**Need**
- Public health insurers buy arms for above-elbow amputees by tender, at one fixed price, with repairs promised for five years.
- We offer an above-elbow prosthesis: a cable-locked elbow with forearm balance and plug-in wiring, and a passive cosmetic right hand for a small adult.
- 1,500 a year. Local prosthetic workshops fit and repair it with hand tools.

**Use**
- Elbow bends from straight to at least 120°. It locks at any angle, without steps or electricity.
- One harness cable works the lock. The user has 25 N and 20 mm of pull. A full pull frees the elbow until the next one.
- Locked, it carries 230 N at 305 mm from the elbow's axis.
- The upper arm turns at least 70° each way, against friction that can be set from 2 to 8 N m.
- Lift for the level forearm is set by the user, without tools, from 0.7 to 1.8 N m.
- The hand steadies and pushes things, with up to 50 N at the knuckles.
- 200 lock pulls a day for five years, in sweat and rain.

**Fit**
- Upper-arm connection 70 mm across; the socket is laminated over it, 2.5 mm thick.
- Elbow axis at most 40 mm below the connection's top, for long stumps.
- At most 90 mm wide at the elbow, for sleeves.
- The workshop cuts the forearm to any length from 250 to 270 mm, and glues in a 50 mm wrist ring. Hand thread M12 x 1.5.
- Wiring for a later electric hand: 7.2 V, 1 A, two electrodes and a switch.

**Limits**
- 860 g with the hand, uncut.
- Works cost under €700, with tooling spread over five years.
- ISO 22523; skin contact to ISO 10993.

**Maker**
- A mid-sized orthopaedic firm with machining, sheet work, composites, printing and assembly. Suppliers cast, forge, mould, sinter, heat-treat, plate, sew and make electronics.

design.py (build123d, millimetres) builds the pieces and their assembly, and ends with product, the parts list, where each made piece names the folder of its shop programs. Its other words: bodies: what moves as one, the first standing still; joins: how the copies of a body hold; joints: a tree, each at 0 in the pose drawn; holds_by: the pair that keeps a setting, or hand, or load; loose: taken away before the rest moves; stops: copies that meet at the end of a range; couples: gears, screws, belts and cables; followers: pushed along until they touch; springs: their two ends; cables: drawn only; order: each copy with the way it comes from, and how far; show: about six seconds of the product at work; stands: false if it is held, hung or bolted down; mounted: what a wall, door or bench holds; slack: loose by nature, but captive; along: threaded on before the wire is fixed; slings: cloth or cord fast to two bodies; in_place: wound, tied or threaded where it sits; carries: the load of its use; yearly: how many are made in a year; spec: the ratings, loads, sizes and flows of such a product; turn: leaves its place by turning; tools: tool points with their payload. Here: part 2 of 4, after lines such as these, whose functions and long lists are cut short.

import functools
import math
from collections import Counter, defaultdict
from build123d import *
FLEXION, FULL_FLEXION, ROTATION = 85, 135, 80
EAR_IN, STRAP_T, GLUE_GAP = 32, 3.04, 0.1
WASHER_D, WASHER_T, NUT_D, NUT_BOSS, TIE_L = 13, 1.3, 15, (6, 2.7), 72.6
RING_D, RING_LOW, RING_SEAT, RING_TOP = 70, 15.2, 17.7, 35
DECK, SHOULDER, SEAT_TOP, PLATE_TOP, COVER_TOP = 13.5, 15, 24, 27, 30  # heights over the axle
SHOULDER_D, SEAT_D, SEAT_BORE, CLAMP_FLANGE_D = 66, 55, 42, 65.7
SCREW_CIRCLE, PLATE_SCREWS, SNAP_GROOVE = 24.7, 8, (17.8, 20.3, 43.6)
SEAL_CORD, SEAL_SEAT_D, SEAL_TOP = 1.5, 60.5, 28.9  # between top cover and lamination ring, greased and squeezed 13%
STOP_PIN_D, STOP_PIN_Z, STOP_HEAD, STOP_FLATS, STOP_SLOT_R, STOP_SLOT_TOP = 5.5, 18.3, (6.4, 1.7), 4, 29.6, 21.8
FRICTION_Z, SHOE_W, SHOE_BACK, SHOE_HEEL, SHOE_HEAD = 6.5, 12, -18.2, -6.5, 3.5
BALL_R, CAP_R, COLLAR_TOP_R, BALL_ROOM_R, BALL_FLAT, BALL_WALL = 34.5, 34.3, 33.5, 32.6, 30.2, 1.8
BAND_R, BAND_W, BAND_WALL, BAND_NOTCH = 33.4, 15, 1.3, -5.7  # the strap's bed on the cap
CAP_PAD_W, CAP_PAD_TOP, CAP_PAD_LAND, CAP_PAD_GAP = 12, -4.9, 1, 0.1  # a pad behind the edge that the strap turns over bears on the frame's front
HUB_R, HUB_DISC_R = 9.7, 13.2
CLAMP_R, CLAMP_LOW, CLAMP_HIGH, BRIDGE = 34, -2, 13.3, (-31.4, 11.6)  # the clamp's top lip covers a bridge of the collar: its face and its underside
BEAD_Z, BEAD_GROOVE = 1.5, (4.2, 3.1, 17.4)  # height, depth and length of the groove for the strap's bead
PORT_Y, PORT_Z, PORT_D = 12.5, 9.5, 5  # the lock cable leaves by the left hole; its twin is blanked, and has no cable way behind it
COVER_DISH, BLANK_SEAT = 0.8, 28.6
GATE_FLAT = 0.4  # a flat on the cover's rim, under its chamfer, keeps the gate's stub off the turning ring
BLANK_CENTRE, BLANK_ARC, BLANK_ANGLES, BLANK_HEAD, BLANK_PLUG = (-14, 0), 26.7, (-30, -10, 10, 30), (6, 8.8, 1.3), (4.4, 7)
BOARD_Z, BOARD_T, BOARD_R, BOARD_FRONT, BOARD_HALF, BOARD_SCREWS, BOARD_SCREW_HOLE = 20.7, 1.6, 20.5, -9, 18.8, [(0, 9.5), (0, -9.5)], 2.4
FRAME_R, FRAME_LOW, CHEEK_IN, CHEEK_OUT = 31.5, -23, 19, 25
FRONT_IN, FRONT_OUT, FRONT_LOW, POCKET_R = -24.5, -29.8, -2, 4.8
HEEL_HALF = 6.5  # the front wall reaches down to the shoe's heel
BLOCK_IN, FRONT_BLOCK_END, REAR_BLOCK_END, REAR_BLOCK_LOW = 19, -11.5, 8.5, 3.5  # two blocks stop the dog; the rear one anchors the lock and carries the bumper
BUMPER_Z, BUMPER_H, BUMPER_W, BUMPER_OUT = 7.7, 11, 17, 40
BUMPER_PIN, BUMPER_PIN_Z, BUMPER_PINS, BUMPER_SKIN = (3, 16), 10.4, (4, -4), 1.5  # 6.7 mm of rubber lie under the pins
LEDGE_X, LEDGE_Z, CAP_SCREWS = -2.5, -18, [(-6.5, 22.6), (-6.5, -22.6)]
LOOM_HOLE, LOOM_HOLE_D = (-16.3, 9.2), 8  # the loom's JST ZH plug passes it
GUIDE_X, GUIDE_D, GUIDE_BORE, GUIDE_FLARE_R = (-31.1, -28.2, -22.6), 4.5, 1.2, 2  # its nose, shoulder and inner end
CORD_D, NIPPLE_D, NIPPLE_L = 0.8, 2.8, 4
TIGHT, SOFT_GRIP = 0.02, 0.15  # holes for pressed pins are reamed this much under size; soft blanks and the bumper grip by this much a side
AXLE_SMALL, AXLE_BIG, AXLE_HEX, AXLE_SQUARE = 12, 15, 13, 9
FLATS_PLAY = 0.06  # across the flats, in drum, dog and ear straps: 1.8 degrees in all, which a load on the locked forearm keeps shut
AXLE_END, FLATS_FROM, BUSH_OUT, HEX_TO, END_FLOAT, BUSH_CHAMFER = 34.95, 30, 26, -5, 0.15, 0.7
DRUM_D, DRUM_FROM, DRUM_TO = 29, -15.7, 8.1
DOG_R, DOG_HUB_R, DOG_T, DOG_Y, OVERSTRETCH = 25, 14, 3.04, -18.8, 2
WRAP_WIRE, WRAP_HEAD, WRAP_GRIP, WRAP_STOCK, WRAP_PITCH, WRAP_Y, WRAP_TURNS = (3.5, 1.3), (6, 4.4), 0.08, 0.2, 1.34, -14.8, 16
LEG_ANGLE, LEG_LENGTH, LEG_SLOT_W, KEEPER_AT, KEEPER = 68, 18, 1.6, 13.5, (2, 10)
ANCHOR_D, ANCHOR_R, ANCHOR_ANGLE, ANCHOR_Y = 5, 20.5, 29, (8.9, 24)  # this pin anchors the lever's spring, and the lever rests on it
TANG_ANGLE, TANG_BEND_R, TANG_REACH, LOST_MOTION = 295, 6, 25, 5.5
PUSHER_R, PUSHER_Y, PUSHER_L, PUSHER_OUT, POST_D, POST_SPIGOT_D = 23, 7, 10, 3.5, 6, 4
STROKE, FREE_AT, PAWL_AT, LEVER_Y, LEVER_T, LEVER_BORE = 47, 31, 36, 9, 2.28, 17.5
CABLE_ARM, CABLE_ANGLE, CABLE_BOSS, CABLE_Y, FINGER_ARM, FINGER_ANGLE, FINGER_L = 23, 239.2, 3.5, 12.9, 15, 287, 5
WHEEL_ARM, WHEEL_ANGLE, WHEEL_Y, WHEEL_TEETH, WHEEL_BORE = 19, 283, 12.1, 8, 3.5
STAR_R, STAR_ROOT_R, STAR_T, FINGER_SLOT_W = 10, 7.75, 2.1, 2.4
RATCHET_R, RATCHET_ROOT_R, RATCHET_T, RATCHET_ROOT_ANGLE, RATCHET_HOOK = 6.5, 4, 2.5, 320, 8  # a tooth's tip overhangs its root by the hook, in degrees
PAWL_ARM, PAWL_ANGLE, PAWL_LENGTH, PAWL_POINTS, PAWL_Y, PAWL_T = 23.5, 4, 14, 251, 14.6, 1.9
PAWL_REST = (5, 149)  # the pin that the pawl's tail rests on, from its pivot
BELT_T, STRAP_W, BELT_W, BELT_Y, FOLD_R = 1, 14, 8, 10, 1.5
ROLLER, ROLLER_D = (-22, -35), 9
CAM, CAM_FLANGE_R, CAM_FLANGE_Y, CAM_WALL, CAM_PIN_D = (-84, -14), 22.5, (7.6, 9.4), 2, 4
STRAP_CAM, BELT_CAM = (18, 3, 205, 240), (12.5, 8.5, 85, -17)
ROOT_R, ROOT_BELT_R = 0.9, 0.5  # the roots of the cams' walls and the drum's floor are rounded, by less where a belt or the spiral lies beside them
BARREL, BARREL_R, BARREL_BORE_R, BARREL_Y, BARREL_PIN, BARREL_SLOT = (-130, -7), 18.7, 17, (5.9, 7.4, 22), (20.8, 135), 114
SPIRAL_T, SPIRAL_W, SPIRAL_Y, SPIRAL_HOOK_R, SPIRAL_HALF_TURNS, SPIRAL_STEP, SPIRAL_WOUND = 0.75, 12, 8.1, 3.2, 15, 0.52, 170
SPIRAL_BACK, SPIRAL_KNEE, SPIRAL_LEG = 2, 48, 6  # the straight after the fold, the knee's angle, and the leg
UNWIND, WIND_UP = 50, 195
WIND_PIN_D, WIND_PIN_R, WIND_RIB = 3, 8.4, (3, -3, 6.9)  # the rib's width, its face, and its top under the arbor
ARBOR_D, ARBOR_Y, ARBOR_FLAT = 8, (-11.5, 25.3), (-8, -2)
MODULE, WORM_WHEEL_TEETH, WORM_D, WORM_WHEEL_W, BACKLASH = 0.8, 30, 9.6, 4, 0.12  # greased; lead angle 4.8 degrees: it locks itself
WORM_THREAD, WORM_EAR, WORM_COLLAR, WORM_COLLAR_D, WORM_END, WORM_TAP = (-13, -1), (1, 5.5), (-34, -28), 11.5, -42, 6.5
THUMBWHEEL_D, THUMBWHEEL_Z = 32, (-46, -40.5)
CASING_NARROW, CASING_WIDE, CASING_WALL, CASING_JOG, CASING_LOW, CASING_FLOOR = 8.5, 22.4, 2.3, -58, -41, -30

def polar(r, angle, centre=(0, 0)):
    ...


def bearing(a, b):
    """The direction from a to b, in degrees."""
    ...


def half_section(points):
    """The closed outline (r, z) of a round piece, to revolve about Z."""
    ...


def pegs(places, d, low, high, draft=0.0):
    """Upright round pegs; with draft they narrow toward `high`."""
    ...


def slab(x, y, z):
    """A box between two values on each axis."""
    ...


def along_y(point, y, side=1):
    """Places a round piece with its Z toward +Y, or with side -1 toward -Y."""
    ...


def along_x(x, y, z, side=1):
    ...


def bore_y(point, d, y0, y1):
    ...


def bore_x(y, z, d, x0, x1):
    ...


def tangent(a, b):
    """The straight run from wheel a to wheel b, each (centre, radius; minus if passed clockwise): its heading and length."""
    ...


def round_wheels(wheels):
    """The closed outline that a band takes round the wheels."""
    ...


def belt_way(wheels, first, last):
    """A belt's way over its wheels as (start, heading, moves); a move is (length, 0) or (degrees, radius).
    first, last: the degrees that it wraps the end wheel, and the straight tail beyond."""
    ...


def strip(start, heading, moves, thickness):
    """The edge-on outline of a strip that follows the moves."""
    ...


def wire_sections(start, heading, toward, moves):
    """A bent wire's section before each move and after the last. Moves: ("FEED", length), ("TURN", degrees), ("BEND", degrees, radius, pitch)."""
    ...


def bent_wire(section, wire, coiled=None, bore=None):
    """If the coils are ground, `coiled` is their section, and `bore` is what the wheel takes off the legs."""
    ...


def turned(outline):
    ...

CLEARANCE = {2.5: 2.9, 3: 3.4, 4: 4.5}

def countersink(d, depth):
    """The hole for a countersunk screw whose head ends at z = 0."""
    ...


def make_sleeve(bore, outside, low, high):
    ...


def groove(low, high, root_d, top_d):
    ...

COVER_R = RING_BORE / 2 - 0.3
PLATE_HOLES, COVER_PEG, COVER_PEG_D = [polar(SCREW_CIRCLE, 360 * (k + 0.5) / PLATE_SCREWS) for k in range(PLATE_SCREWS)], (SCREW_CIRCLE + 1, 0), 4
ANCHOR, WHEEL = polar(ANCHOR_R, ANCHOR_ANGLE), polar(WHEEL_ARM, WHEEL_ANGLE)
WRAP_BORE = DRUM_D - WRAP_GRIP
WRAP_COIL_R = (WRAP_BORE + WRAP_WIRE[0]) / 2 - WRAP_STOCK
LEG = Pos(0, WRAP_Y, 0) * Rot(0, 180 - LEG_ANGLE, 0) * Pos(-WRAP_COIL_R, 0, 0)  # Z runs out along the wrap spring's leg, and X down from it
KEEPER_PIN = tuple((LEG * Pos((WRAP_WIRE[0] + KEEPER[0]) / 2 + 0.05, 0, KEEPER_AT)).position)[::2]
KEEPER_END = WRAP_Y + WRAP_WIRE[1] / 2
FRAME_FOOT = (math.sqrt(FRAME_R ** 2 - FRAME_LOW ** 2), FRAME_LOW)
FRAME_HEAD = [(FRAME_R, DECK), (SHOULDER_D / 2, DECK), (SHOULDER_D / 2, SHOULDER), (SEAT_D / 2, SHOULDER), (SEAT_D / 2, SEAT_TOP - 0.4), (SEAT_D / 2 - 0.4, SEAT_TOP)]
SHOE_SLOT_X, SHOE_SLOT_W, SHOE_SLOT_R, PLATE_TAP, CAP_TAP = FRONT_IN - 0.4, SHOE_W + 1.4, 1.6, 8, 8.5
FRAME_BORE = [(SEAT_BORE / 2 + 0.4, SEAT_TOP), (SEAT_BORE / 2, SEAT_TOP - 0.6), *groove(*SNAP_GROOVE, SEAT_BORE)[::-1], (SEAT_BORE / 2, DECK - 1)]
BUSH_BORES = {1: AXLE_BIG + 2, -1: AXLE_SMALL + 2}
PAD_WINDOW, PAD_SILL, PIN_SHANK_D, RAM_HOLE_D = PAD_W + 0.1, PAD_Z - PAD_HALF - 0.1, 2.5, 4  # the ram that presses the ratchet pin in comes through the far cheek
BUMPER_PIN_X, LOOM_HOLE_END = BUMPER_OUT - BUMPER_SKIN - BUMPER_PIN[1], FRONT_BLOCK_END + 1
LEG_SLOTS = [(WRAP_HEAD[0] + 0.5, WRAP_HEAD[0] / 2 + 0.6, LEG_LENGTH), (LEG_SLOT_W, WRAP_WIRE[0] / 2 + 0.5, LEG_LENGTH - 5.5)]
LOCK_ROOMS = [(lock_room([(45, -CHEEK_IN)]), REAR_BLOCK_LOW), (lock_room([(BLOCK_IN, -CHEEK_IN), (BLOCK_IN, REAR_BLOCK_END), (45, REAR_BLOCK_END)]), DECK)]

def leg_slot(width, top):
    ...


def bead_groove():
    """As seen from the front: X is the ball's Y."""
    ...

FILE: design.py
def make_frame():
    """The yoke: a seat for the clamp ring above, two cheeks for the axle's bushes below."""
    with BuildPart() as part:
        with BuildSketch(Plane.XZ):
            with BuildLine():
                Polyline((FRAME_R, 0), *FRAME_HEAD, *FRAME_BORE, (0, DECK - 1), (0, FRAME_LOW), FRAME_FOOT)
                RadiusArc(FRAME_FOOT, (FRAME_R, 0), -FRAME_R)
            make_face()
        revolve(axis=Axis.Z)
        # the room for the lock, less the front wall and the two blocks; the seat for the wrap spring's washer, and the slot for its leg
        for room, top in LOCK_ROOMS:
            extrude(Pos(0, 0, top) * room, amount=40, dir=(0, 0, -1), mode=Mode.SUBTRACT)
        add([slab((-40, 0), (-HEEL_HALF, HEEL_HALF), (-30, SHOE_HEEL)), *(slab((-40, 0), (side * HEEL_HALF, side * CHEEK_IN), (-30, FRONT_LOW)) for side in (1, -1))], mode=Mode.SUBTRACT)
        for width, top, floor in LEG_SLOTS:
            with BuildSketch(LEG * Pos(0, 0, floor)):
                add(leg_slot(width, top))
            extrude(amount=14, mode=Mode.SUBTRACT)
        # flats for the bushes' flanges, the ears and the strap, and the ledge for the cap
        add([slab((-40, 40), (side * y, side * 40), (-30, top)) for y, top in ((CHEEK_OUT, DECK), (FRAME_R, SHOULDER)) for side in (1, -1)], mode=Mode.SUBTRACT)
        add([slab((-40, FRONT_OUT), (-20, 20), (-30, DECK)), slab((-40, LEDGE_X), (-40, 40), (-30, LEDGE_Z))], mode=Mode.SUBTRACT)
        # the shoe's slot, the pad's window in the seat, and the groove for the strap's bead
        with BuildSketch(Plane.XY.offset(SEAT_TOP)):
            with Locations((SHOE_SLOT_X, 0)):
                RectangleRounded(12, SHOE_SLOT_W, SHOE_SLOT_R, align=(Align.MIN, Align.CENTER))
        extrude(amount=DECK - SEAT_TOP, mode=Mode.SUBTRACT)
        add(slab((-30, -20), (-PAD_WINDOW / 2, PAD_WINDOW / 2), (PAD_SILL, SEAT_TOP)), mode=Mode.SUBTRACT)
        with BuildSketch(Plane.YZ.offset(FRONT_OUT)):
            add(bead_groove())
        extrude(amount=BEAD_GROOVE[1], mode=Mode.SUBTRACT)
        # holes across, from the front, from behind, from above and from below
        for side, d in BUSH_BORES.items():
            with Locations(along_y((0, 0), side * CHEEK_OUT, side)):
                CounterSinkHole(d / 2, d / 2 + BUSH_CHAMFER, CHEEK_OUT, 90)
        add([bore_y(ANCHOR, ANCHOR_D - TIGHT, CHEEK_IN - 1, 30), bore_y(WHEEL, PIN_SHANK_D - TIGHT, 0, 30), bore_y(WHEEL, RAM_HOLE_D, -30, 0),
             bore_y(KEEPER_PIN, KEEPER[0] - TIGHT, -30, KEEPER_END), bore_y(LOOM_HOLE, LOOM_HOLE_D, -30, LOOM_HOLE_END)], mode=Mode.SUBTRACT)
        add([bore_x(0, FRICTION_Z, CLEARANCE[4], -35, -20), bore_x(PORT_Y, PORT_Z, GUIDE_D - TIGHT, -35, -20), bore_x(PORT_Y, PORT_Z, PORT_D, -35, GUIDE_X[1]),
             *(bore_x(y, BUMPER_PIN_Z, BUMPER_PIN[0] - TIGHT, BLOCK_IN - 1, 35) for y in BUMPER_PINS), bore_x(0, STOP_PIN_Z, STOP_PIN_D - TIGHT, 20, 35)], mode=Mode.SUBTRACT)
        add([pegs(PLATE_HOLES, 3, SEAT_TOP - PLATE_TAP, SEAT_TOP), pegs(CAP_SCREWS, 2.5, LEDGE_Z, LEDGE_Z + CAP_TAP)], mode=Mode.SUBTRACT)
    return part.part


def between_flats(half, height, lean=1):
    """What lies between the ball's two flats, which lean in from the seam."""
    with BuildPart() as part:
        with BuildSketch():
            Rectangle(80, 2 * half)
        extrude(amount=abs(height), dir=(0, 0, height), taper=lean)
    return part.part


COLLAR_TOP = DECK - 0.1


def collar_room():
    with BuildPart() as part:
        revolve(half_section([(0, 0), (BALL_ROOM_R - 0.2, 0), (FRAME_R + 0.15, COLLAR_TOP), (0, COLLAR_TOP)]), Axis.Z)
        add(between_flats(BALL_FLAT - BALL_WALL, COLLAR_TOP), mode=Mode.INTERSECT)
        add(slab((-40, FRONT_OUT - 0.15), (-15, 15), (BRIDGE[1], DECK)), mode=Mode.SUBTRACT)
    return part.part


def hub_opening():
    return bore_y((0, 0), 2 * HUB_R + 0.6, -40, 40)


def collar_notches():
    """The openings in the collar's lower edge: for both hubs and the strap clamp."""
    with BuildPart() as part:
        with BuildSketch(Plane.YZ.offset(-40)):
            Trapezoid(BAND_W + 0.6, BRIDGE[1], 89, align=(Align.CENTER, Align.MIN))
        extrude(amount=15)
        add(slab((-40, BRIDGE[0]), (-BAND_W / 2 - 0.1, BAND_W / 2 + 0.1), (BRIDGE[1], DECK)))
        add(hub_opening())
    return part.part


def collar_holes(side):
    """The holes in the collar's back (side 1) or front (side -1)."""
    if side < 0:
        return [bore_x(y, PORT_Z, PORT_D, -45, -24) for y in (PORT_Y, -PORT_Y)]
    return [slab((25, 45), (-BUMPER_W / 2 - 0.1, BUMPER_W / 2 + 0.1), (BUMPER_Z - BUMPER_H / 2 - 0.1, DECK + 1))]


def collar_body():
    with BuildPart() as part:
        revolve(half_section([(0, 0), (BALL_R, 0), (COLLAR_TOP_R, COLLAR_TOP), (0, COLLAR_TOP)]), Axis.Z)
        add(between_flats(BALL_FLAT, COLLAR_TOP), mode=Mode.INTERSECT)
    return part.part


def make_ball_collar():
    with BuildPart() as part:
        add(collar_body())
        add([collar_room(), collar_notches(), *collar_holes(1), *collar_holes(-1)], mode=Mode.SUBTRACT)
    return part.part


def cap_room():
    with BuildPart() as part:
        Sphere(BALL_ROOM_R)
        add(bore_y((0, 0), 2 * (BAND_R - BAND_WALL), -40, 40), mode=Mode.INTERSECT)
        add(between_flats(BALL_FLAT - BALL_WALL, -40), mode=Mode.INTERSECT)
    return part.part


def cap_bosses():
    return pegs(CAP_SCREWS, 7, LEDGE_Z, -32, -0.6)


def cap_notches():
    """The openings in the cap's upper edge: for both hubs and the strap."""
    with BuildPart() as part:
        with BuildSketch(Plane.YZ.offset(-40)):
            Trapezoid(BAND_W + 0.6, -BAND_NOTCH, 89, rotation=180, align=(Align.CENTER, Align.MIN))
        extrude(amount=15)
        add(hub_opening())
    return part.part


CAP_SEAM = 1  # degrees of the ball that the chamfer at the seam takes


def cap_body():
    with BuildPart() as part:
        with BuildSketch(Plane.XZ):
            with BuildLine():
                rim = CenterArc((0, 0), CAP_R, 270, 90 - CAP_SEAM)
                Polyline(rim @ 1, (CAP_R - 0.5, 0), (0, 0), rim @ 0)
            make_face()
        revolve(axis=Axis.Z)
        add(between_flats(BALL_FLAT, -40), mode=Mode.INTERSECT)
        add(bore_y((0, 0), 80, -BAND_W / 2, BAND_W / 2) - bore_y((0, 0), 2 * BAND_R, -BAND_W, BAND_W), mode=Mode.SUBTRACT)
    return part.part


def cap_pad():
    face = FRONT_OUT - CAP_PAD_GAP
    land, foot = face - CAP_PAD_LAND, face - CAP_PAD_LAND - (CAP_PAD_TOP - BAND_NOTCH)
    with BuildPart() as part:
        with BuildSketch(Plane.XY.offset(CAP_PAD_TOP)):
            with Locations((face, 0)):
                Rectangle(4, CAP_PAD_W, align=(Align.MAX, Align.CENTER))
        extrude(amount=-10, taper=-1)
        with BuildSketch(Plane.XZ):
            Polygon((0, CAP_PAD_TOP), (land, CAP_PAD_TOP), (foot, BAND_NOTCH), (-BAND_R, BAND_NOTCH), (-BAND_R, -BAND_R), (0, -BAND_R), align=None)
            Circle(BAND_R - BAND_WALL / 2, mode=Mode.INTERSECT)
        extrude(amount=CAP_PAD_W, both=True, mode=Mode.INTERSECT)
    return part.part


def make_ball_cap():
    with BuildPart() as part:
        add(cap_body())
        add([cap_room() - cap_bosses(), cap_notches()], mode=Mode.SUBTRACT)
        add(cap_pad())
        add([pegs(CAP_SCREWS, 4.9, LEDGE_Z - 2, -35, -0.6), pegs(CAP_SCREWS, CLEARANCE[2.5], LEDGE_Z - 2, LEDGE_Z)], mode=Mode.SUBTRACT)
    return part.part


CLAMP_RELIEF, CLAMP_REBATE, CLAMP_SCREW_X = (FRONT_OUT - BELT_T - 0.05, BEAD_Z + BEAD_GROOVE[0] / 2), (BRIDGE[0] - 0.1, BRIDGE[1] - 0.1), 0.3 - CLAMP_R


def make_strap_clamp():
    """It bears on the frame, and its lower lip shuts the strap's bead into the groove, however the friction is set."""
    with BuildPart() as part:
        add(slab((-40, FRONT_OUT), (-BAND_W / 2, BAND_W / 2), (CLAMP_LOW, CLAMP_HIGH)))
        add([slab((x, 0), (-BAND_W, BAND_W), (z, end)) for (x, z), end in ((CLAMP_RELIEF, CLAMP_LOW), (CLAMP_REBATE, CLAMP_HIGH))], mode=Mode.SUBTRACT)
        Cylinder(CLAMP_R, 40, mode=Mode.INTERSECT)
        with Locations(along_x(CLAMP_SCREW_X, 0, FRICTION_Z, -1)):
            add(countersink(4, 5), mode=Mode.SUBTRACT)
    return part.part


HOLE_BLANK_X = -31.7


def make_hole_blank():
    """Its faces slope with the ball's front; z = 0 is the middle of the outer one."""
    slope = math.degrees(math.asin(PORT_Y / COLLAR_TOP_R))
    with BuildPart() as part:
        Cylinder(PORT_D / 2 + SOFT_GRIP, 10)
        Box(10, 10, 2.4, rotation=(slope, 0, 0), align=(Align.CENTER, Align.CENTER, Align.MAX), mode=Mode.INTERSECT)
        fillet(part.faces().sort_by(Axis.Z)[-1].edges(), 0.5)
    return part.part


BLANK_PLACES = [Location((*polar(BLANK_ARC, a, BLANK_CENTRE), BLANK_SEAT), a) for a in BLANK_ANGLES]
TAB_Y, TAB_W, TAB_T, TAB_LOW, BARB, BARB_Z = SEAT_BORE / 2 - 0.2, 6, 1.1, SNAP_GROOVE[0] + 0.2, 0.7, SNAP_GROOVE[1] - 0.55


def make_top_cover():
    """It snaps into the frame's groove after the lamination ring is on, and a hook in a window draws it out with its seal and the board."""
    with BuildPart() as part:
        with BuildSketch(Plane.XZ):
            with BuildLine():
                dish = TangentArc((0, COVER_TOP - COVER_DISH), (COVER_R - 0.6, COVER_TOP), tangent=(1, 0))
                Polyline(dish @ 1, (COVER_R, COVER_TOP - 0.5), (COVER_R, SEAL_TOP), (SEAL_SEAT_D / 2, SEAL_TOP), (SEAL_SEAT_D / 2, PLATE_TOP), (0, PLATE_TOP), dish @ 0)
            make_face()
        revolve(axis=Axis.Z)
        add(slab((COVER_R - GATE_FLAT, RING_D), (-10, 10), (SEAL_TOP, COVER_TOP)), mode=Mode.SUBTRACT)
        # the curved recess, and a window over each socket
        with BuildSketch(Plane.XY.offset(BLANK_SEAT)):
            with Locations(BLANK_CENTRE):
                SlotArc(Edge.make_circle(BLANK_ARC, start_angle=BLANK_ANGLES[0] - 4, end_angle=BLANK_ANGLES[-1] + 4), BLANK_HEAD[0] + 1.6)
        extrude(amount=3, mode=Mode.SUBTRACT)
        with BuildSketch(*BLANK_PLACES):
            RectangleRounded(*BLANK_PLUG, 1)
        extrude(amount=-3, mode=Mode.SUBTRACT)
        # underneath: the board's bosses, the tapered peg that clocks it and two snap tabs
        add([pegs(BOARD_SCREWS, 4.8, PLATE_TOP, BOARD_Z + BOARD_T, 1), pegs([COVER_PEG], COVER_PEG_D, PLATE_TOP, PLATE_TOP - 2, 15)])
        add(pegs(BOARD_SCREWS, 1.8, BOARD_Z, PLATE_TOP + 0.8), mode=Mode.SUBTRACT)
        for side in (1, -1):
            tab = [(TAB_Y - TAB_T, PLATE_TOP), (TAB_Y - TAB_T + 0.1, TAB_LOW), (TAB_Y, TAB_LOW), (TAB_Y + BARB, BARB_Z - 0.3), (TAB_Y + BARB, BARB_Z), (TAB_Y, BARB_Z + BARB), (TAB_Y, PLATE_TOP)]
            with BuildSketch(Plane.YZ):
                Polygon(*[(side * y, z) for y, z in tab][::side], align=None)
            extrude(amount=TAB_W / 2, both=True)
    return part.part


def make_socket_blank():
    with BuildPart() as part:
        with BuildSketch():
            RectangleRounded(*BLANK_HEAD[:2], 2.2)
        extrude(amount=BLANK_HEAD[2])
        fillet(part.faces().sort_by(Axis.Z)[-1].edges(), 0.5)
        with BuildSketch():
            RectangleRounded(BLANK_PLUG[0] + 2 * SOFT_GRIP, BLANK_PLUG[1] + 2 * SOFT_GRIP, 1)
        extrude(amount=PLATE_TOP - BLANK_SEAT)
    return part.part


def make_socket_board():
    with BuildPart() as part:
        with BuildSketch():
            Circle(BOARD_R)
            with Locations((BOARD_FRONT, 0)):
                Rectangle(40, 2 * BOARD_HALF, align=(Align.MIN, Align.CENTER), mode=Mode.INTERSECT)
            with Locations(*BOARD_SCREWS):
                Circle(BOARD_SCREW_HOLE / 2, mode=Mode.SUBTRACT)
        extrude(amount=BOARD_T)
    return part.part


BUMPER_IN, BUMPER_HOLES = FRAME_R + 0.05, [(BUMPER_Z - BUMPER_PIN_Z, y) for y in BUMPER_PINS]


def make_bumper():
    top = BUMPER_OUT - BUMPER_IN
    with BuildPart() as part:
        with BuildSketch():
            RectangleRounded(BUMPER_H, BUMPER_W, 1.5)
        extrude(amount=top)
        fillet(part.faces().sort_by(Axis.Z)[-1].edges(), 1)
        add(pegs(BUMPER_HOLES, BUMPER_PIN[0] - 2 * SOFT_GRIP, 0, top - BUMPER_SKIN), mode=Mode.SUBTRACT)
    return part.part


# ================================================================ axle and lock
SMALL_R, BIG_R, HEX_FROM, SQUARE_CHAMFER = AXLE_SMALL / 2 - 0.015, AXLE_BIG / 2 - 0.015, 0.2 - CHEEK_IN, 0.3
AXLE_OUTSIDE = [(SMALL_R - 0.5, -AXLE_END), (SMALL_R, 0.5 - AXLE_END), (SMALL_R, HEX_FROM), (BIG_R - 0.5, HEX_FROM), (BIG_R, HEX_FROM + 0.5),
                (BIG_R, BUSH_OUT - 0.6), (BIG_R - 0.5, BUSH_OUT - 0.1), (SMALL_R, BUSH_OUT - 0.1), (SMALL_R, AXLE_END - 0.5), (SMALL_R - 0.5, AXLE_END)]
AXLE_BORE, AXLE_SINK, AXLE_RECESS = 4.2, 6.8, (NUT_BOSS[0] + 0.2, NUT_BOSS[1] + 0.1 - AXLE_END)  # for the tie screw, its head and the end nut
HUB_FLATS = {1: (2 * AXLE_SMALL, AXLE_SQUARE), -1: (AXLE_SQUARE, 2 * AXLE_SMALL)}


def make_axle():
    """Along Z, which is the ball's Y: a square with a shoulder for each strap, two flats for each hub, a journal for each bush, a hexagon for drum and dog."""
    with BuildPart() as part:
        revolve(half_section([*AXLE_OUTSIDE, (AXLE_SINK / 2, AXLE_END), (AXLE_BORE / 2, AXLE_END - (AXLE_SINK - AXLE_BORE) / 2), (AXLE_BORE / 2, AXLE_RECESS[1]),
                              (AXLE_RECESS[0] / 2, AXLE_RECESS[1]), (AXLE_RECESS[0] / 2, -AXLE_END)]), Axis.Z)
        with BuildSketch(Plane.XY.offset(HEX_FROM)):
            Circle(AXLE_BIG)
            RegularPolygon(AXLE_HEX / 2, 6, major_radius=False, mode=Mode.SUBTRACT)
        extrude(amount=HEX_TO - HEX_FROM, mode=Mode.SUBTRACT)
        for side, flats in HUB_FLATS.items():
            for start, kept in ((FLATS_FROM, flats), (EAR_IN, (AXLE_SQUARE, AXLE_SQUARE))):
                with BuildSketch(Plane.XY.offset(side * start)):
                    Circle(AXLE_SMALL - 1)
                    Rectangle(*kept, mode=Mode.SUBTRACT)
                extrude(amount=side * (AXLE_END - start), mode=Mode.SUBTRACT)
        with BuildSketch(Plane.XZ, Plane.YZ):  # the squares' lead-in
            with Locations(*[(u * AXLE_SQUARE / 2, v * AXLE_END) for u in (1, -1) for v in (1, -1)]):
                RegularPolygon(SQUARE_CHAMFER, 4)
        extrude(amount=AXLE_SMALL, both=True, mode=Mode.SUBTRACT)
    return part.part


DRUM_BORE, DRUM_HEX, DRUM_WEB = DRUM_D - 4.4, AXLE_HEX + FLATS_PLAY, HEX_TO - 1.5
DRUM_OUTSIDE = [(DRUM_D / 2 - 0.2, DRUM_FROM), (DRUM_D / 2, DRUM_FROM + 0.2), (DRUM_D / 2, DRUM_TO - 0.2), (DRUM_D / 2 - 0.2, DRUM_TO)]
DRUM_INSIDE = [(DRUM_BORE / 2, DRUM_TO), (DRUM_BORE / 2, DRUM_WEB + 1), (DRUM_BORE / 2 - 1, DRUM_WEB), (DRUM_HEX / 2 + 1.2, DRUM_WEB), (DRUM_HEX / 2, DRUM_WEB - 1.2), (DRUM_HEX / 2, DRUM_FROM)]


def make_lock_drum():
    with BuildPart() as part:
        revolve(half_section(DRUM_OUTSIDE + DRUM_INSIDE), Axis.Z)
        with BuildSketch(Plane.XY.offset(DRUM_FROM)):
            RegularPolygon(DRUM_HEX / 2, 6, major_radius=False)
        extrude(amount=DRUM_TO - DRUM_FROM, mode=Mode.SUBTRACT)
    return part.part


def dog_outline():
    """As seen along the axle, in the forearm's frame: each flank lies flat on its block at the end of the swing."""
    flanks = [[polar(r, face + math.degrees(math.asin(off / r))) for r in (DOG_HUB_R - 2, DOG_R + 5)]
              for face, off in ((90 + FULL_FLEXION, -FRONT_LOW), (270 - OVERSTRETCH, REAR_BLOCK_LOW))]
    with BuildSketch() as sketch:
        Polygon(*flanks[0], *flanks[1][::-1], align=None)
        Circle(DOG_R, mode=Mode.INTERSECT)
        Circle(DOG_HUB_R)
        fillet([v for v in sketch.vertices() if v.Y < -1], 1)
        RegularPolygon(DRUM_HEX / 2, 6, major_radius=False, mode=Mode.SUBTRACT)
    return sketch.sketch


def make_stop_dog():
    with BuildPart() as part:
        extrude(dog_outline(), amount=DOG_T, dir=(0, 0, 1))
    return part.part


def flat(point, z=0.0):
    return (*point, z)


LEG_HEADING, TANG_BEND = LEG_ANGLE + 90, math.degrees(math.acos(TANG_BEND_R / (WRAP_COIL_R + TANG_BEND_R)))
WRAP_WOUND = 360 * WRAP_TURNS + (TANG_ANGLE + TANG_BEND - LEG_HEADING) % 360


def wrap_spring_way():
    """From the washer behind the rear block, round the drum, to the tang that stands straight out; as seen along the axle."""
    leg, tang = LEG_LENGTH + WRAP_HEAD[1], TANG_REACH - TANG_BEND_R * math.tan(math.radians(TANG_BEND))
    return (flat(polar(-leg, LEG_HEADING, polar(WRAP_COIL_R, LEG_ANGLE))), flat(polar(1, LEG_HEADING)), flat(polar(1, LEG_HEADING + 90)),
            [("FEED", leg), ("BEND", WRAP_WOUND, WRAP_COIL_R, -WRAP_PITCH), ("TURN", 180), ("BEND", TANG_BEND, TANG_BEND_R, 0), ("FEED", tang)])


def make_wrap_spring():
    """Hardened on a sizing mandrel with leg and tang pinned, which holds the coil round and the tang at its angle; then ground in a pot."""
    ground = Pos(-WRAP_STOCK / 2, 0) * Face.make_rect(WRAP_WIRE[0] - WRAP_STOCK, WRAP_WIRE[1])
    return bent_wire(Face.make_rect(*WRAP_WIRE), wrap_spring_way(), ground, pegs([(0, 0)], WRAP_BORE, -30, 5))


ANCHOR_WASHER, WASHER_HOLE = [(WRAP_HEAD[0] / 2 - 0.9, 0), (WRAP_HEAD[0] / 2, 1.8), (WRAP_HEAD[0] / 2, WRAP_HEAD[1])], [size + 0.1 for size in WRAP_WIRE]


def make_anchor_washer():
    """Nickel brazed on the soft wire's end, and hardened with it; the rated load shears the lap with 100 MPa."""
    with BuildPart() as part:
        revolve(half_section([(0, 0), *ANCHOR_WASHER, (0, WRAP_HEAD[1])]), Axis.Z)
        Box(*WASHER_HOLE, 3 * WRAP_HEAD[1], mode=Mode.SUBTRACT)
    return part.part


LEVER_SPRING_D, LEVER_COIL_R, LEVER_SPRING_Y = 0.8, 9.7, 15
ANCHOR_GROOVE = (LEVER_SPRING_Y - 0.55, LEVER_SPRING_Y + 0.55, ANCHOR_D - 1.4)  # seat of the lever spring's leg
ANCHOR_OUTSIDE = [(ANCHOR_D / 2 - 0.2, ANCHOR_Y[0]), (ANCHOR_D / 2, ANCHOR_Y[0] + 0.3), *groove(*ANCHOR_GROOVE, ANCHOR_D), (ANCHOR_D / 2, ANCHOR_Y[1] - 0.3), (ANCHOR_D / 2 - 0.3, ANCHOR_Y[1])]


def make_anchor_pin():
    """Along Z, which is the ball's Y."""
    return turned([(0, ANCHOR_Y[0]), *ANCHOR_OUTSIDE, (0, ANCHOR_Y[1])])


CABLE_STUD, PAWL, FINGER = polar(CABLE_ARM, CABLE_ANGLE), polar(PAWL_ARM, PAWL_ANGLE), polar(FINGER_ARM, FINGER_ANGLE)
REST_PIN, PUSHER_WAY = polar(*PAWL_REST, PAWL), TANG_ANGLE + LOST_MOTION + 90
PUSHER_TIP = polar(WRAP_WIRE[0] / 2, PUSHER_WAY, polar(PUSHER_R, TANG_ANGLE + LOST_MOTION))
POST = polar(PUSHER_OUT + POST_D / 2, PUSHER_WAY, PUSHER_TIP)
LEVER_HOLES = [((0, 0), LEVER_BORE), *((centre, d - TIGHT) for centre, d in ((CABLE_STUD, 3), (FINGER, 2), (POST, POST_SPIGOT_D), (PAWL, PIN_SHANK_D), (REST_PIN, 2)))]


def lever_outline():
    """At rest its upper edge lies on the anchor pin."""
    return round_wheels([((0, 0), LEVER_BORE / 2 + 2.5), (CABLE_STUD, CABLE_BOSS), (polar(FINGER_ARM + 13, FINGER_ANGLE - 5), -10), (POST, POST_D / 2 + 0.8), (PAWL, 3),
                         (REST_PIN, 3), (ANCHOR, -ANCHOR_D / 2)])


def make_lock_lever():
    with BuildPart() as part:
        extrude(lever_outline(), amount=LEVER_T, dir=(0, 0, 1))
        add([pegs([centre], d, 0, LEVER_T) for centre, d in LEVER_HOLES], mode=Mode.SUBTRACT)
    return part.part


def spigot(d):
    """The end of a stud that is pressed into the lever; it begins at z = 0."""
    return [(d / 2 - 0.25, 0), (d / 2, 0.4), (d / 2, LEVER_T)]


POST_HOLE_Z = LEVER_Y + LEVER_T - PUSHER_Y
PUSHER_POST = [(0, 0), *spigot(POST_SPIGOT_D), (POST_D / 2, LEVER_T), (POST_D / 2, POST_HOLE_Z + 2.8), (0, POST_HOLE_Z + 2.8)]


def make_pusher_post():
    with BuildPart() as part:
        revolve(half_section(PUSHER_POST), Axis.Z)
        add(bore_x(0, POST_HOLE_Z, 3, -POST_D, POST_D), mode=Mode.SUBTRACT)
    return part.part


LEVER_HUB_L, LEVER_FLANGE, LEVER_BARB_R = 7.8, DRUM_TO + 0.1 - LEVER_Y, LEVER_BORE / 2 + 0.3
LEVER_SEAT = (0, LEVER_T + 0.05, LEVER_BORE + 0.06)
LEVER_HUB = [(AXLE_BIG / 2 + 0.05, LEVER_FLANGE), (DRUM_D / 2 - 0.8, LEVER_FLANGE), (DRUM_D / 2 - 0.8, 0), *groove(*LEVER_SEAT, 2 * LEVER_BARB_R)[1:], (LEVER_BARB_R, LEVER_T + 0.3), (LEVER_BORE / 2 - 0.1, LEVER_T + 1.3),
             (LEVER_BORE / 2 - 0.1, LEVER_HUB_L), (AXLE_BIG / 2 + 0.45, LEVER_HUB_L), (AXLE_BIG / 2 + 0.05, LEVER_HUB_L - 0.4)]


def make_lever_hub():
    return turned(LEVER_HUB)


WHEEL_STEP, WHEEL_T = 360 / WHEEL_TEETH, STAR_T + RATCHET_T
DRAG_WIRE, DRAG_D, DRAG_SEAT, DRAG_FREE = 0.6, 5, 2.2, 6
DRAG_L = CHEEK_IN - WHEEL_Y - WHEEL_T + DRAG_SEAT


def star_outline():
    """The lever's finger slides down from its points into the next V, and so centres the cam after any pull."""
    seat = bearing(WHEEL, polar(FINGER_ARM, FINGER_ANGLE - FREE_AT))
    with BuildSketch() as sketch:
        Polygon(*[polar(r, seat + WHEEL_STEP * (k + half)) for k in range(WHEEL_TEETH) for r, half in ((STAR_ROOT_R, 0), (STAR_R, 0.5))], align=None)
        fillet([v for v in sketch.vertices() if math.hypot(v.X, v.Y) < STAR_R - 1], 1)
    return sketch.sketch

def finger_slots():
    """Every other V opens into a slot along the finger's way. The finger falls into one to lock, and rests in a plain V to leave the elbow free."""
    way = Edge.make_circle(FINGER_ARM, Plane((-WHEEL[0], -WHEEL[1], 0)), FINGER_ANGLE - PAWL_AT, FINGER_ANGLE)
    return [Rot(0, 0, WHEEL_STEP * k) * SlotArc(way, FINGER_SLOT_W, mode=Mode.PRIVATE) for k in range(0, WHEEL_TEETH, 2)]


def ratchet_outline():
    tooth = ((RATCHET_R, RATCHET_HOOK - 6), (RATCHET_R, RATCHET_HOOK), (RATCHET_ROOT_R, 0))
    with BuildSketch() as sketch:
        Polygon(*[polar(r, RATCHET_ROOT_ANGLE + WHEEL_STEP * k + a) for k in range(WHEEL_TEETH) for r, a in tooth], align=None)
        fillet([v for v in sketch.vertices() if math.hypot(v.X, v.Y) < RATCHET_R - 1], 0.8)
    return sketch.sketch


def make_ratchet_cam():
    """As seen along the axle: the ratchet that the pawl steps, and on it the star that the finger feels."""
    with BuildPart() as part:
        extrude(ratchet_outline(), amount=RATCHET_T, dir=(0, 0, 1))
        with BuildSketch(Plane.XY.offset(RATCHET_T)):
            add(star_outline())
            add(finger_slots(), mode=Mode.SUBTRACT)
        extrude(amount=STAR_T)
        add([pegs([(0, 0)], WHEEL_BORE, 0, WHEEL_T), pegs([(0, 0)], DRAG_D + 0.2, 0, DRAG_SEAT)], mode=Mode.SUBTRACT)
    return part.part


RATCHET_PIN = [(0, -0.6), (2.5, -0.6), (2.5, 0), (WHEEL_BORE / 2 - 0.05, 0), (WHEEL_BORE / 2 - 0.05, CHEEK_IN - WHEEL_Y), (PIN_SHANK_D / 2, CHEEK_IN - WHEEL_Y),
               (PIN_SHANK_D / 2, CHEEK_OUT - WHEEL_Y - 0.8), (PIN_SHANK_D / 2 - 0.3, CHEEK_OUT - WHEEL_Y - 0.3), (0, CHEEK_OUT - WHEEL_Y - 0.3)]


def make_ratchet_pin():
    return turned(RATCHET_PIN)


def make_drag_spring():
    """Presses the ratchet cam on its pin's head with 7 N, so that the returning pawl doesn't take it back."""
    return make_sleeve(DRAG_D - 2 * DRAG_WIRE, DRAG_D, 0, DRAG_L)


PAWL_BOSS, PAWL_TAIL, PAWL_TAIL_W, PAWL_HOLE, PAWL_NOSE_R = 2.7, 5.4, 2.4, PIN_SHANK_D + 0.1, 0.5
PAWL_BELLY, PAWL_BACK = ((9.2, -2.2), -4.4), ((8.8, -1.6), 5.5)  # along it and outward from its pivot: it arches over the next tooth
TAIL_ANGLE = PAWL_REST[1] + math.degrees(math.asin((PAWL_TAIL_W / 2 + 1) / PAWL_REST[0]))


def pawl_outline():
    """About its pivot, as it rests: the claw that steps the ratchet cam, and the tail that lies on the rest pin."""
    with BuildSketch() as sketch:
        add(round_wheels([((0, 0), PAWL_BOSS), PAWL_BELLY, ((PAWL_LENGTH, 0), PAWL_NOSE_R), PAWL_BACK]), rotation=PAWL_POINTS)
        with Locations(polar(PAWL_TAIL / 2, TAIL_ANGLE)):
            Rectangle(PAWL_TAIL, PAWL_TAIL_W, rotation=TAIL_ANGLE)
        Circle(PAWL_HOLE / 2, mode=Mode.SUBTRACT)
    return sketch.sketch


def make_pawl():
    with BuildPart() as part:
        extrude(pawl_outline(), amount=PAWL_T, dir=(0, 0, 1))
    return part.part


PAWL_COLLAR_D, PAWL_JOURNAL_D, PAWL_SHOULDER = 3.6, PIN_SHANK_D - 0.02, PAWL_Y - LEVER_Y
PAWL_GROOVE = (PAWL_SHOULDER + PAWL_T + 0.15, PAWL_SHOULDER + PAWL_T + 0.7, 1.9)  # clip DIN 6799
PAWL_PIN = [(0, 0), *spigot(PIN_SHANK_D), (PAWL_COLLAR_D / 2, LEVER_T), (PAWL_COLLAR_D / 2, PAWL_SHOULDER), (PAWL_JOURNAL_D / 2, PAWL_SHOULDER), *groove(*PAWL_GROOVE, PAWL_JOURNAL_D),
            (PAWL_JOURNAL_D / 2, PAWL_GROOVE[1] + 0.5), (PAWL_JOURNAL_D / 2 - 0.3, PAWL_GROOVE[1] + 0.8), (0, PAWL_GROOVE[1] + 0.8)]


def make_pawl_pin():
    return turned(PAWL_PIN)


PAWL_SPRING_D, PAWL_COIL_R = 0.3, 2.15


def pawl_spring_way():
    """A hook behind the pawl's tail, nearly three coils round its pin's collar, and a leg behind the rest pin."""
    d, coil, reach, hook = PAWL_SPRING_D, ((0, 0), -PAWL_COIL_R), 4.5, 0.8
    foot = polar((PAWL_TAIL_W + d) / 2, TAIL_ANGLE + 90, polar(reach, TAIL_ANGLE))
    (come, leg), (go, rest) = tangent((foot, 0), coil), tangent(coil, (polar(*PAWL_REST), 1 + d / 2))
    return (flat(foot, -1.6), (0, 0, 1), flat(polar(1, come)),
            [("FEED", 1.6 + d / 2 + 0.05 - hook), ("BEND", 90, hook, 0), ("FEED", leg - hook), ("TURN", -90), ("BEND", 720 + (come - go) % 360, PAWL_COIL_R, -d - 0.05), ("FEED", rest + 0.8)])


def make_pawl_spring():
    return bent_wire(Circle(PAWL_SPRING_D / 2), pawl_spring_way())


STUD_GROOVE_D = 2.8


def lever_spring_way():
    """From behind the anchor pin, round the lever's hub, to behind the cable stud."""
    d, coil = LEVER_SPRING_D, ((0, 0), -LEVER_COIL_R)
    pin = (ANCHOR, (ANCHOR_GROOVE[2] + d) / 2)
    (come, leg), (go, rest) = tangent(pin, coil), tangent(coil, (CABLE_STUD, (STUD_GROOVE_D + d) / 2))
    return (flat(polar(-1.5, come, polar(pin[1], come - 90, ANCHOR))), flat(polar(1, come)), flat(polar(1, come - 90)),
            [("FEED", leg + 1.5), ("BEND", 720 + (come - go) % 360, LEVER_COIL_R, d + 0.1), ("FEED", rest + 2)])


def make_lever_spring():
    return bent_wire(Circle(LEVER_SPRING_D / 2), lever_spring_way())


# One groove takes the cable's eye, the other the lever spring's leg.
STUD_GROOVES = [(y - LEVER_Y - 0.55, y - LEVER_Y + 0.55, STUD_GROOVE_D) for y in (CABLE_Y, round(LEVER_SPRING_Y - wire_sections(*lever_spring_way())[-1].origin.Z, 1))]
STUD_TOP = STUD_GROOVES[1][1] + 0.8
CABLE_STUD_OUTSIDE = [*spigot(3), (2.25, LEVER_T), *(p for g in STUD_GROOVES for p in groove(*g, 4.5)), (2.25, STUD_TOP)]


def make_cable_stud():
    return turned([(0, 0), *CABLE_STUD_OUTSIDE, (0, STUD_TOP)])


GUIDE_R, GUIDE_NOSE_R, GUIDE_SHOULDER, GUIDE_L = GUIDE_D / 2, PORT_D / 2 - 0.02, GUIDE_X[1] - GUIDE_X[0], GUIDE_X[2] - GUIDE_X[0]
GUIDE_OUTSIDE, GUIDE_FLARE = [(GUIDE_NOSE_R, 0), (GUIDE_NOSE_R, GUIDE_SHOULDER), (GUIDE_R, GUIDE_SHOULDER), (GUIDE_R, GUIDE_L - 1), (GUIDE_R - 0.15, GUIDE_L)], 70


def make_cable_guide():
    """Both mouths flare like a trumpet, so that the cable bends at three diameters: down to the lever, and up to the harness."""
    out, deep = polar(GUIDE_FLARE_R, 180 - GUIDE_FLARE, (GUIDE_BORE / 2 + GUIDE_FLARE_R, 0))
    with BuildPart() as part:
        with BuildSketch(Plane.XZ):
            with BuildLine():
                Polyline((out, 0), *GUIDE_OUTSIDE, (out, GUIDE_L))
                throat = Line((GUIDE_BORE / 2, deep), (GUIDE_BORE / 2, GUIDE_L - deep))
                TangentArc(throat @ 0, (out, 0), tangent=(0, -1))
                TangentArc(throat @ 1, (out, GUIDE_L), tangent=(0, 1))
            make_face()
        revolve(axis=Axis.Z)
    return part.part


# The cable is a braided cord. The nipple is crimped on it inside the ball, and closes its eye round the stud; only cord leaves the ball.
CABLE_BEND = (GUIDE_X[2] + CORD_D / 2, PORT_Z - GUIDE_FLARE_R - CORD_D / 2)
CABLE_WAY, NIPPLE_BORE = bearing(CABLE_STUD, CABLE_BEND), 2 * CORD_D
NIPPLE = polar(4, CABLE_WAY, CABLE_STUD)


def make_cable_nipple():
    return make_sleeve(NIPPLE_BORE, NIPPLE_D, 0, NIPPLE_L)


# ================================================================ forearm balance
def cam_centre(cam):
    return polar(cam[1], cam[2])


def cam_wheels(cam, sense, at=(0, 0)):
    """The wheels that a belt follows on a cam: its rim, the lip of the slot, and the sewn bead behind it."""
    centre, lip = polar(cam[1], cam[2], at), math.hypot(cam[0] + BELT_T / 2 - FOLD_R, 1.1)
    return [(centre, sense * (cam[0] + BELT_T / 2)), (polar(lip, cam[3], centre), sense * FOLD_R), (polar(lip - 3.2, cam[3], centre), sense * FOLD_R)]


def on_ball(x, z):
    """A point of the ball, in the forearm's frame."""
    return polar(math.hypot(x, z), bearing((0, 0), (x, z)) + FLEXION - 90)


def strap_way():
    """From its bead behind the clamp, over the cap's edge, round the ball and the roller, onto its cam."""
    bed, x = BAND_R + BELT_T / 2, FRONT_OUT - BELT_T / 2
    wheels = [(on_ball(x + FOLD_R, BEAD_Z), FOLD_R), (on_ball(x - FOLD_R, CLAMP_LOW - 0.1), -FOLD_R), (on_ball(*polar(math.hypot(bed - FOLD_R, 1.1), 190.8)), FOLD_R),
              ((0, 0), bed), (ROLLER, -(ROLLER_D + BELT_T) / 2), *cam_wheels(STRAP_CAM, 1, CAM)]
    return belt_way(wheels, (230, 1.1), (230, 1.1))


def belt_way_to_cam():
    """From its loop on the drum's pin, round the drum, onto its cam."""
    return belt_way([(polar(*BARREL_PIN, BARREL), -FOLD_R), (BARREL, BARREL_R + BELT_T / 2), *cam_wheels(BELT_CAM, -1, CAM)], (210, 2.4), (230, 1.1))


def make_strap():
    with BuildPart() as part:
        extrude(strip(*strap_way(), BELT_T), amount=STRAP_W / 2, both=True)
    return part.part


def make_drum_belt():
    with BuildPart() as part:
        extrude(strip(*belt_way_to_cam(), BELT_T), amount=BELT_W, dir=(0, 0, 1))
    return part.part


CAM_BORE, CAM_HUB_R = CAM_PIN_D + 0.1, CAM_PIN_D / 2 + 1.75


def rooted(r, root, end, radius, side=1):
    """A round boss that stands on a floor and narrows toward its end, with its root rounded; with side -1, a pocket that widens."""
    rise = end - root
    top, floor = r - side * abs(rise) * math.tan(math.radians(0.6)), root - math.copysign(0.3, rise)
    foot = [(r + 2 * radius, root), (r + 2 * radius, floor), (0, floor)] if side > 0 else [(0, root)]
    with BuildPart() as part:
        with BuildSketch(Plane.XZ) as section:
            Polygon((0, end), (top, end), (r, root), *foot, align=None)
            fillet(section.vertices().sort_by_distance((r, root, 0))[0], radius)
        revolve(axis=Axis.Z)
    return part.part


def twin_cam_moulding():
    """As seen along the axle; z = 0 is the flange's face on the strap's side. Each cam is a rim and a hub on the flange."""
    web = CAM_FLANGE_Y[0] - CAM_FLANGE_Y[1]
    with BuildPart() as part:
        add(pegs([(0, 0)], 2 * CAM_FLANGE_R, web, 0))
        for cam, sense, root, rim, hub in ((STRAP_CAM, 1, 0, STRAP_W + 1, CAM_FLANGE_Y[0] + CASING_NARROW - 0.3), (BELT_CAM, -1, web, web - BELT_W - 1.2, CAM_FLANGE_Y[0] - CASING_WIDE + 0.3)):
            lip = cam_wheels(cam, sense)[1][0]
            with BuildPart(mode=Mode.PRIVATE) as ring:
                with Locations(cam_centre(cam)):
                    add(rooted(cam[0], root, rim, ROOT_BELT_R))
                    add(rooted(cam[0] - CAM_WALL, root, rim, ROOT_R, -1), mode=Mode.SUBTRACT)
                with BuildSketch(Plane.XY.offset(root)):
                    with Locations(polar(1.1, cam[3] + 90 * sense, lip)):
                        Rectangle(5, 2.2, rotation=cam[3])
                extrude(amount=abs(rim - root), dir=(0, 0, sense), taper=-0.6, mode=Mode.SUBTRACT)
                add(pegs([lip], 1.9, root, rim, 0.6))
            # the strap's hub stands free; the belt's is one with its rim
            add([ring.part, rooted(CAM_HUB_R, root, hub, ROOT_R) if cam is STRAP_CAM else pegs([(0, 0)], 2 * CAM_HUB_R, root, hub, 0.6)])
        add([pegs([(0, 0)], CAM_BORE - 0.6, 0, end, -0.6) for end in (-20, 20)], mode=Mode.SUBTRACT)
    return part.part


def make_twin_cam():
    with BuildPart() as part:
        add(twin_cam_moulding())
        add(pegs([(0, 0)], CAM_BORE, -20, 20), mode=Mode.SUBTRACT)
    return part.part


def spiral_way():
    """From the slit in the arbor, in half turns that grow, out through the drum's wall and back onto it; the slit lies along X."""
    out = ARBOR_D / 2 + 0.1
    first = math.hypot(out, SPIRAL_HOOK_R) + SPIRAL_HOOK_R
    coils = [(180, first + SPIRAL_STEP * (k + 0.5)) for k in range(SPIRAL_HALF_TURNS)]
    hook = [(-180, SPIRAL_HOOK_R), (SPIRAL_BACK, 0), (-SPIRAL_KNEE, SPIRAL_HOOK_R), (SPIRAL_LEG, 0)]
    return (0.3 - ARBOR_D / 2, 0), 0, [(ARBOR_D - 0.2, 0), (90 + bearing((0, 0), (out, SPIRAL_HOOK_R)), SPIRAL_HOOK_R), *coils, *hook]


def spiral_hook():
    """The centre of the fold in the spiral's outer hook: its distance from the arbor, and its angle."""
    at, heading, moves = spiral_way()
    for amount, r in moves[:-3]:
        centre = polar(math.copysign(r, amount), heading + 90, at)
        at, heading = (polar(math.copysign(r, amount), heading + amount - 90, centre), heading + amount) if r else (polar(amount, heading, at), heading)
    return math.hypot(*centre), bearing((0, 0), centre)


ARBOR_TURN = BARREL_SLOT - spiral_hook()[1]


def make_spiral_spring():
    with BuildPart() as part:
        extrude(strip(*spiral_way(), SPIRAL_T), amount=SPIRAL_W / 2, both=True)
    return part.part


def drum_end():
    with BuildSketch() as sketch:
        add(round_wheels([((0, 0), BARREL_R + 0.3), (polar(*BARREL_PIN), 2.4)]))
        Circle(ARBOR_D / 2 + 0.08, mode=Mode.SUBTRACT)
        with Locations(polar(*BARREL_PIN)):
            Circle(0.98, mode=Mode.SUBTRACT)
    return sketch.sketch


DRUM_FLOOR, DRUM_H = 1.5, BARREL_Y[2] - BARREL_Y[1]
DRUM_DRAFT = (DRUM_H - DRUM_FLOOR) * math.tan(math.radians(0.6))


def make_spring_drum():
    hook = polar(spiral_hook()[0], BARREL_SLOT)
    with BuildPart() as part:
        add(pegs([(0, 0)], 2 * BARREL_R + 0.1, DRUM_FLOOR, DRUM_H, 0.6))
        add(rooted(BARREL_BORE_R - DRUM_DRAFT, DRUM_FLOOR, DRUM_H, ROOT_BELT_R, -1), mode=Mode.SUBTRACT)
        with BuildSketch(Plane.XY.offset(DRUM_FLOOR)):  # the slot for the spiral's hook, which draws against its rounded side
            add(Polygon(*[polar(v, BARREL_SLOT + 90, polar(u, BARREL_SLOT, hook)) for u, v in ((1.5, 2.6), (-0.5, 2.6), (-2.1, 1.8), (-3.6, 0), (-3.6, 4.3), (1.5, 4.3))][::-1], align=None, mode=Mode.PRIVATE))
        extrude(amount=DRUM_H, dir=(0, 0, 1), taper=-0.6, mode=Mode.SUBTRACT)
        extrude(drum_end(), amount=DRUM_FLOOR, dir=(0, 0, 1))
    return part.part


LID_T, LID_LIP = BARREL_Y[1] - BARREL_Y[0], 0.6


def make_drum_lid():
    with BuildPart() as part:
        extrude(drum_end(), amount=LID_T, dir=(0, 0, 1))
        revolve(half_section([(BARREL_BORE_R - 1.3, 0), (BARREL_BORE_R - 1.3, -LID_LIP), (BARREL_BORE_R - 0.3, -LID_LIP), (BARREL_BORE_R + 0.02, 0.3 - LID_LIP), (BARREL_BORE_R + 0.02, 0)]), Axis.Z)
    return part.part


ARBOR_R, ARBOR_SLIT, ARBOR_SLIT_END, ARBOR_FLAT_DEPTH = ARBOR_D / 2 - 0.02, SPIRAL_T + 0.1, 0.3 - SPIRAL_Y, 0.6
ARBOR_OUTSIDE = [(ARBOR_R - 0.5, -ARBOR_Y[1]), (ARBOR_R, 0.5 - ARBOR_Y[1]), (ARBOR_R, -0.5 - ARBOR_Y[0]), (ARBOR_R - 0.5, -ARBOR_Y[0])]


def make_arbor():
    """As seen along the axle: a slit for the spiral's inner end, and a flat for the worm wheel's set screw."""
    with BuildPart() as part:
        revolve(half_section([(0, -ARBOR_Y[1]), *ARBOR_OUTSIDE, (0, -ARBOR_Y[0])]), Axis.Z)
        add([slab((-5, 5), (-ARBOR_SLIT / 2, ARBOR_SLIT / 2), (-ARBOR_Y[1], ARBOR_SLIT_END)), slab((ARBOR_FLAT_DEPTH - ARBOR_R, -5), (-5, 5), [-y for y in ARBOR_FLAT])], mode=Mode.SUBTRACT)
    return part.part


LEAD = math.pi * MODULE
LEAD_ANGLE, WHEEL_PITCH_R = math.degrees(math.atan(MODULE / WORM_D)), MODULE * WORM_WHEEL_TEETH / 2
WORM_WHEEL_HUB_R, WORM_WHEEL_Z, SET_SCREW_Z = 6.5, (0.1 - BARREL_Y[0], CASING_NARROW - 0.3), -sum(ARBOR_FLAT) / 2
WORM_WHEEL_BLANK = [(ARBOR_D / 2, WORM_WHEEL_Z[0]), (5.5, WORM_WHEEL_Z[0]), (5.5, -WORM_WHEEL_W / 2), (WHEEL_PITCH_R + MODULE, -WORM_WHEEL_W / 2), (WHEEL_PITCH_R + MODULE, WORM_WHEEL_W / 2),
                    (WORM_WHEEL_HUB_R, WORM_WHEEL_W / 2), (WORM_WHEEL_HUB_R, WORM_WHEEL_Z[1]), (ARBOR_D / 2, WORM_WHEEL_Z[1])]

WIND_DEAD = math.degrees(math.asin((WIND_PIN_D + WIND_RIB[0]) / 2 / WIND_PIN_R))  # from the rib's middle to a pin at its stop
WIND_PINS = [polar(WIND_PIN_R, 270 + angle - ARBOR_TURN) for angle in (-WIND_DEAD - UNWIND, WIND_DEAD + WIND_UP)]


def gear_outline():
    """Involute teeth, 20 degrees; one stands on +X."""
    base, root, tip = WHEEL_PITCH_R * math.cos(math.radians(20)), WHEEL_PITCH_R - 1.25 * MODULE, WHEEL_PITCH_R + MODULE

    def half_tooth(r):
        involute = [math.tan(a) - a for a in (math.radians(20), math.acos(min(base / r, 1)))]
        return math.degrees((LEAD / 2 - BACKLASH) / (2 * WHEEL_PITCH_R) + involute[0] - involute[1])

    edges, step = [], 360 / WORM_WHEEL_TEETH
    for a in (k * step for k in range(WORM_WHEEL_TEETH)):
        up, down = ([polar(r, a + side * half_tooth(r)) for r in (root, WHEEL_PITCH_R - 0.1, tip)] for side in (-1, 1))
        edges += [Edge.make_three_point_arc(*up), Edge.make_line(up[2], down[2]), Edge.make_three_point_arc(*down[::-1]), Edge.make_line(down[0], polar(root, a + step - half_tooth(root)))]
    return Face(Wire(edges))


def make_worm_wheel():
    twist = math.degrees(WORM_WHEEL_W * math.tan(math.radians(LEAD_ANGLE)) / WHEEL_PITCH_R)
    with BuildPart() as part:
        add(Solid.extrude_linear_with_rotation(Pos(0, 0, -WORM_WHEEL_W / 2) * Rot(0, 0, -twist / 2) * gear_outline(), (0, 0, 0), (0, 0, WORM_WHEEL_W), twist))
        add([pegs([(0, 0)], 2 * WORM_WHEEL_BLANK[1][0], WORM_WHEEL_Z[0], 0), pegs([(0, 0)], 2 * WORM_WHEEL_HUB_R, 0, WORM_WHEEL_Z[1])])
        add([pegs([(0, 0)], ARBOR_D, *WORM_WHEEL_Z), pegs(WIND_PINS, WIND_PIN_D - TIGHT, *WORM_WHEEL_Z), bore_x(0, SET_SCREW_Z, 3, -8, 0)], mode=Mode.SUBTRACT)
    return part.part


WORM_TIP_R, WORM_ROOT_R, WORM_NECK_R, WORM_STUB_R, WORM_FLAT = WORM_D / 2 + MODULE, WORM_D / 2 - 1.2 * MODULE, 3.5, 3, 2.4
WORM_GROOVE = (WORM_EAR[1] + 0.1, WORM_EAR[1] + 0.8, 3.2)
WORM_CHAMFER = WORM_TIP_R - WORM_NECK_R  # both ends of the thread, so that it runs out blunt
WORM_OUTSIDE = [(WORM_STUB_R - 0.4, WORM_END), (WORM_STUB_R, WORM_END + 0.4), (WORM_STUB_R, WORM_COLLAR[0]), (WORM_COLLAR_D / 2, WORM_COLLAR[0]), *groove(WORM_COLLAR[1], WORM_THREAD[0], 2 * WORM_NECK_R, WORM_COLLAR_D)[:3],
                (WORM_TIP_R, WORM_THREAD[0] + WORM_CHAMFER), (WORM_TIP_R, WORM_THREAD[1] - WORM_CHAMFER), (WORM_NECK_R, WORM_THREAD[1]), (WORM_NECK_R, WORM_EAR[0] - 0.05), (1.98, WORM_EAR[0] - 0.05),
                *groove(*WORM_GROOVE, 3.96), (1.98, WORM_EAR[1] + 1.7), (1.6, WORM_EAR[1] + 2)]
WORM_GAP_TIP = LEAD / 2 - 2 * 1.2 * MODULE * math.tan(math.radians(20))  # the groove's width at its root
# The groove lies, on the wheel's side, where the nearest tooth stands.
WORM_GAP_Z = BARREL[1] + WHEEL_PITCH_R * math.radians((ARBOR_TURN + 180 / WORM_WHEEL_TEETH) % (360 / WORM_WHEEL_TEETH) - 180 / WORM_WHEEL_TEETH) - LEAD / 2


def make_worm():
    out = WORM_TIP_R + 0.3
    wide = WORM_GAP_TIP / 2 + (out - WORM_ROOT_R) * math.tan(math.radians(20))
    gap = half_section([(WORM_ROOT_R, -WORM_GAP_TIP / 2), (out, -wide), (out, wide), (WORM_ROOT_R, WORM_GAP_TIP / 2)])
    turn = Solid.sweep(gap.face(), Edge.make_helix(LEAD, LEAD, WORM_D / 2), is_frenet=True)
    with BuildPart() as part:
        revolve(half_section([(0, WORM_END + WORM_TAP), (1.5, WORM_END + WORM_TAP), (1.5, WORM_END), *WORM_OUTSIDE, (0, WORM_OUTSIDE[-1][1])]), Axis.Z)
        for k in range(-3, 4):
            add(Pos(0, 0, WORM_GAP_Z + k * LEAD) * turn, mode=Mode.SUBTRACT, clean=False)
        add(slab((WORM_FLAT, 5), (-5, 5), (WORM_END, WORM_COLLAR[0] - 2)), mode=Mode.SUBTRACT, clean=False)
    return part.part


def make_thumbwheel():
    """A fluted disc, hollow behind, on a hub that takes the worm's flat."""
    low, high = THUMBWHEEL_Z
    with BuildPart() as part:
        with BuildSketch(Plane.XY.offset(high)):
            Circle(THUMBWHEEL_D / 2)
        extrude(amount=low - high, taper=2)
        add(pegs([polar(THUMBWHEEL_D / 2 + 0.6, 15 * (k + 0.5)) for k in range(24)], 2.6, high, low, -2), mode=Mode.SUBTRACT)
        add(pegs([(0, 0)], THUMBWHEEL_D - 5, high, low + 2.5, 2), mode=Mode.SUBTRACT)
        add(pegs([(0, 0)], 10, low + 2.5, WORM_COLLAR[0] - 2.3, 1))
        with BuildSketch(Plane.XY.offset(WORM_END)):
            Circle(WORM_STUB_R + 0.04)
            with Locations((WORM_FLAT + 0.04, 0)):
                Rectangle(3, 8, align=(Align.MIN, Align.CENTER), mode=Mode.SUBTRACT)
        extrude(amount=8, mode=Mode.SUBTRACT)
        with Locations(Pos(0, 0, low) * Rot(180, 0, 0)):
            add(countersink(3, 4), mode=Mode.SUBTRACT)
    return part.part


ROLLER_HALF = CASING_NARROW - 0.4
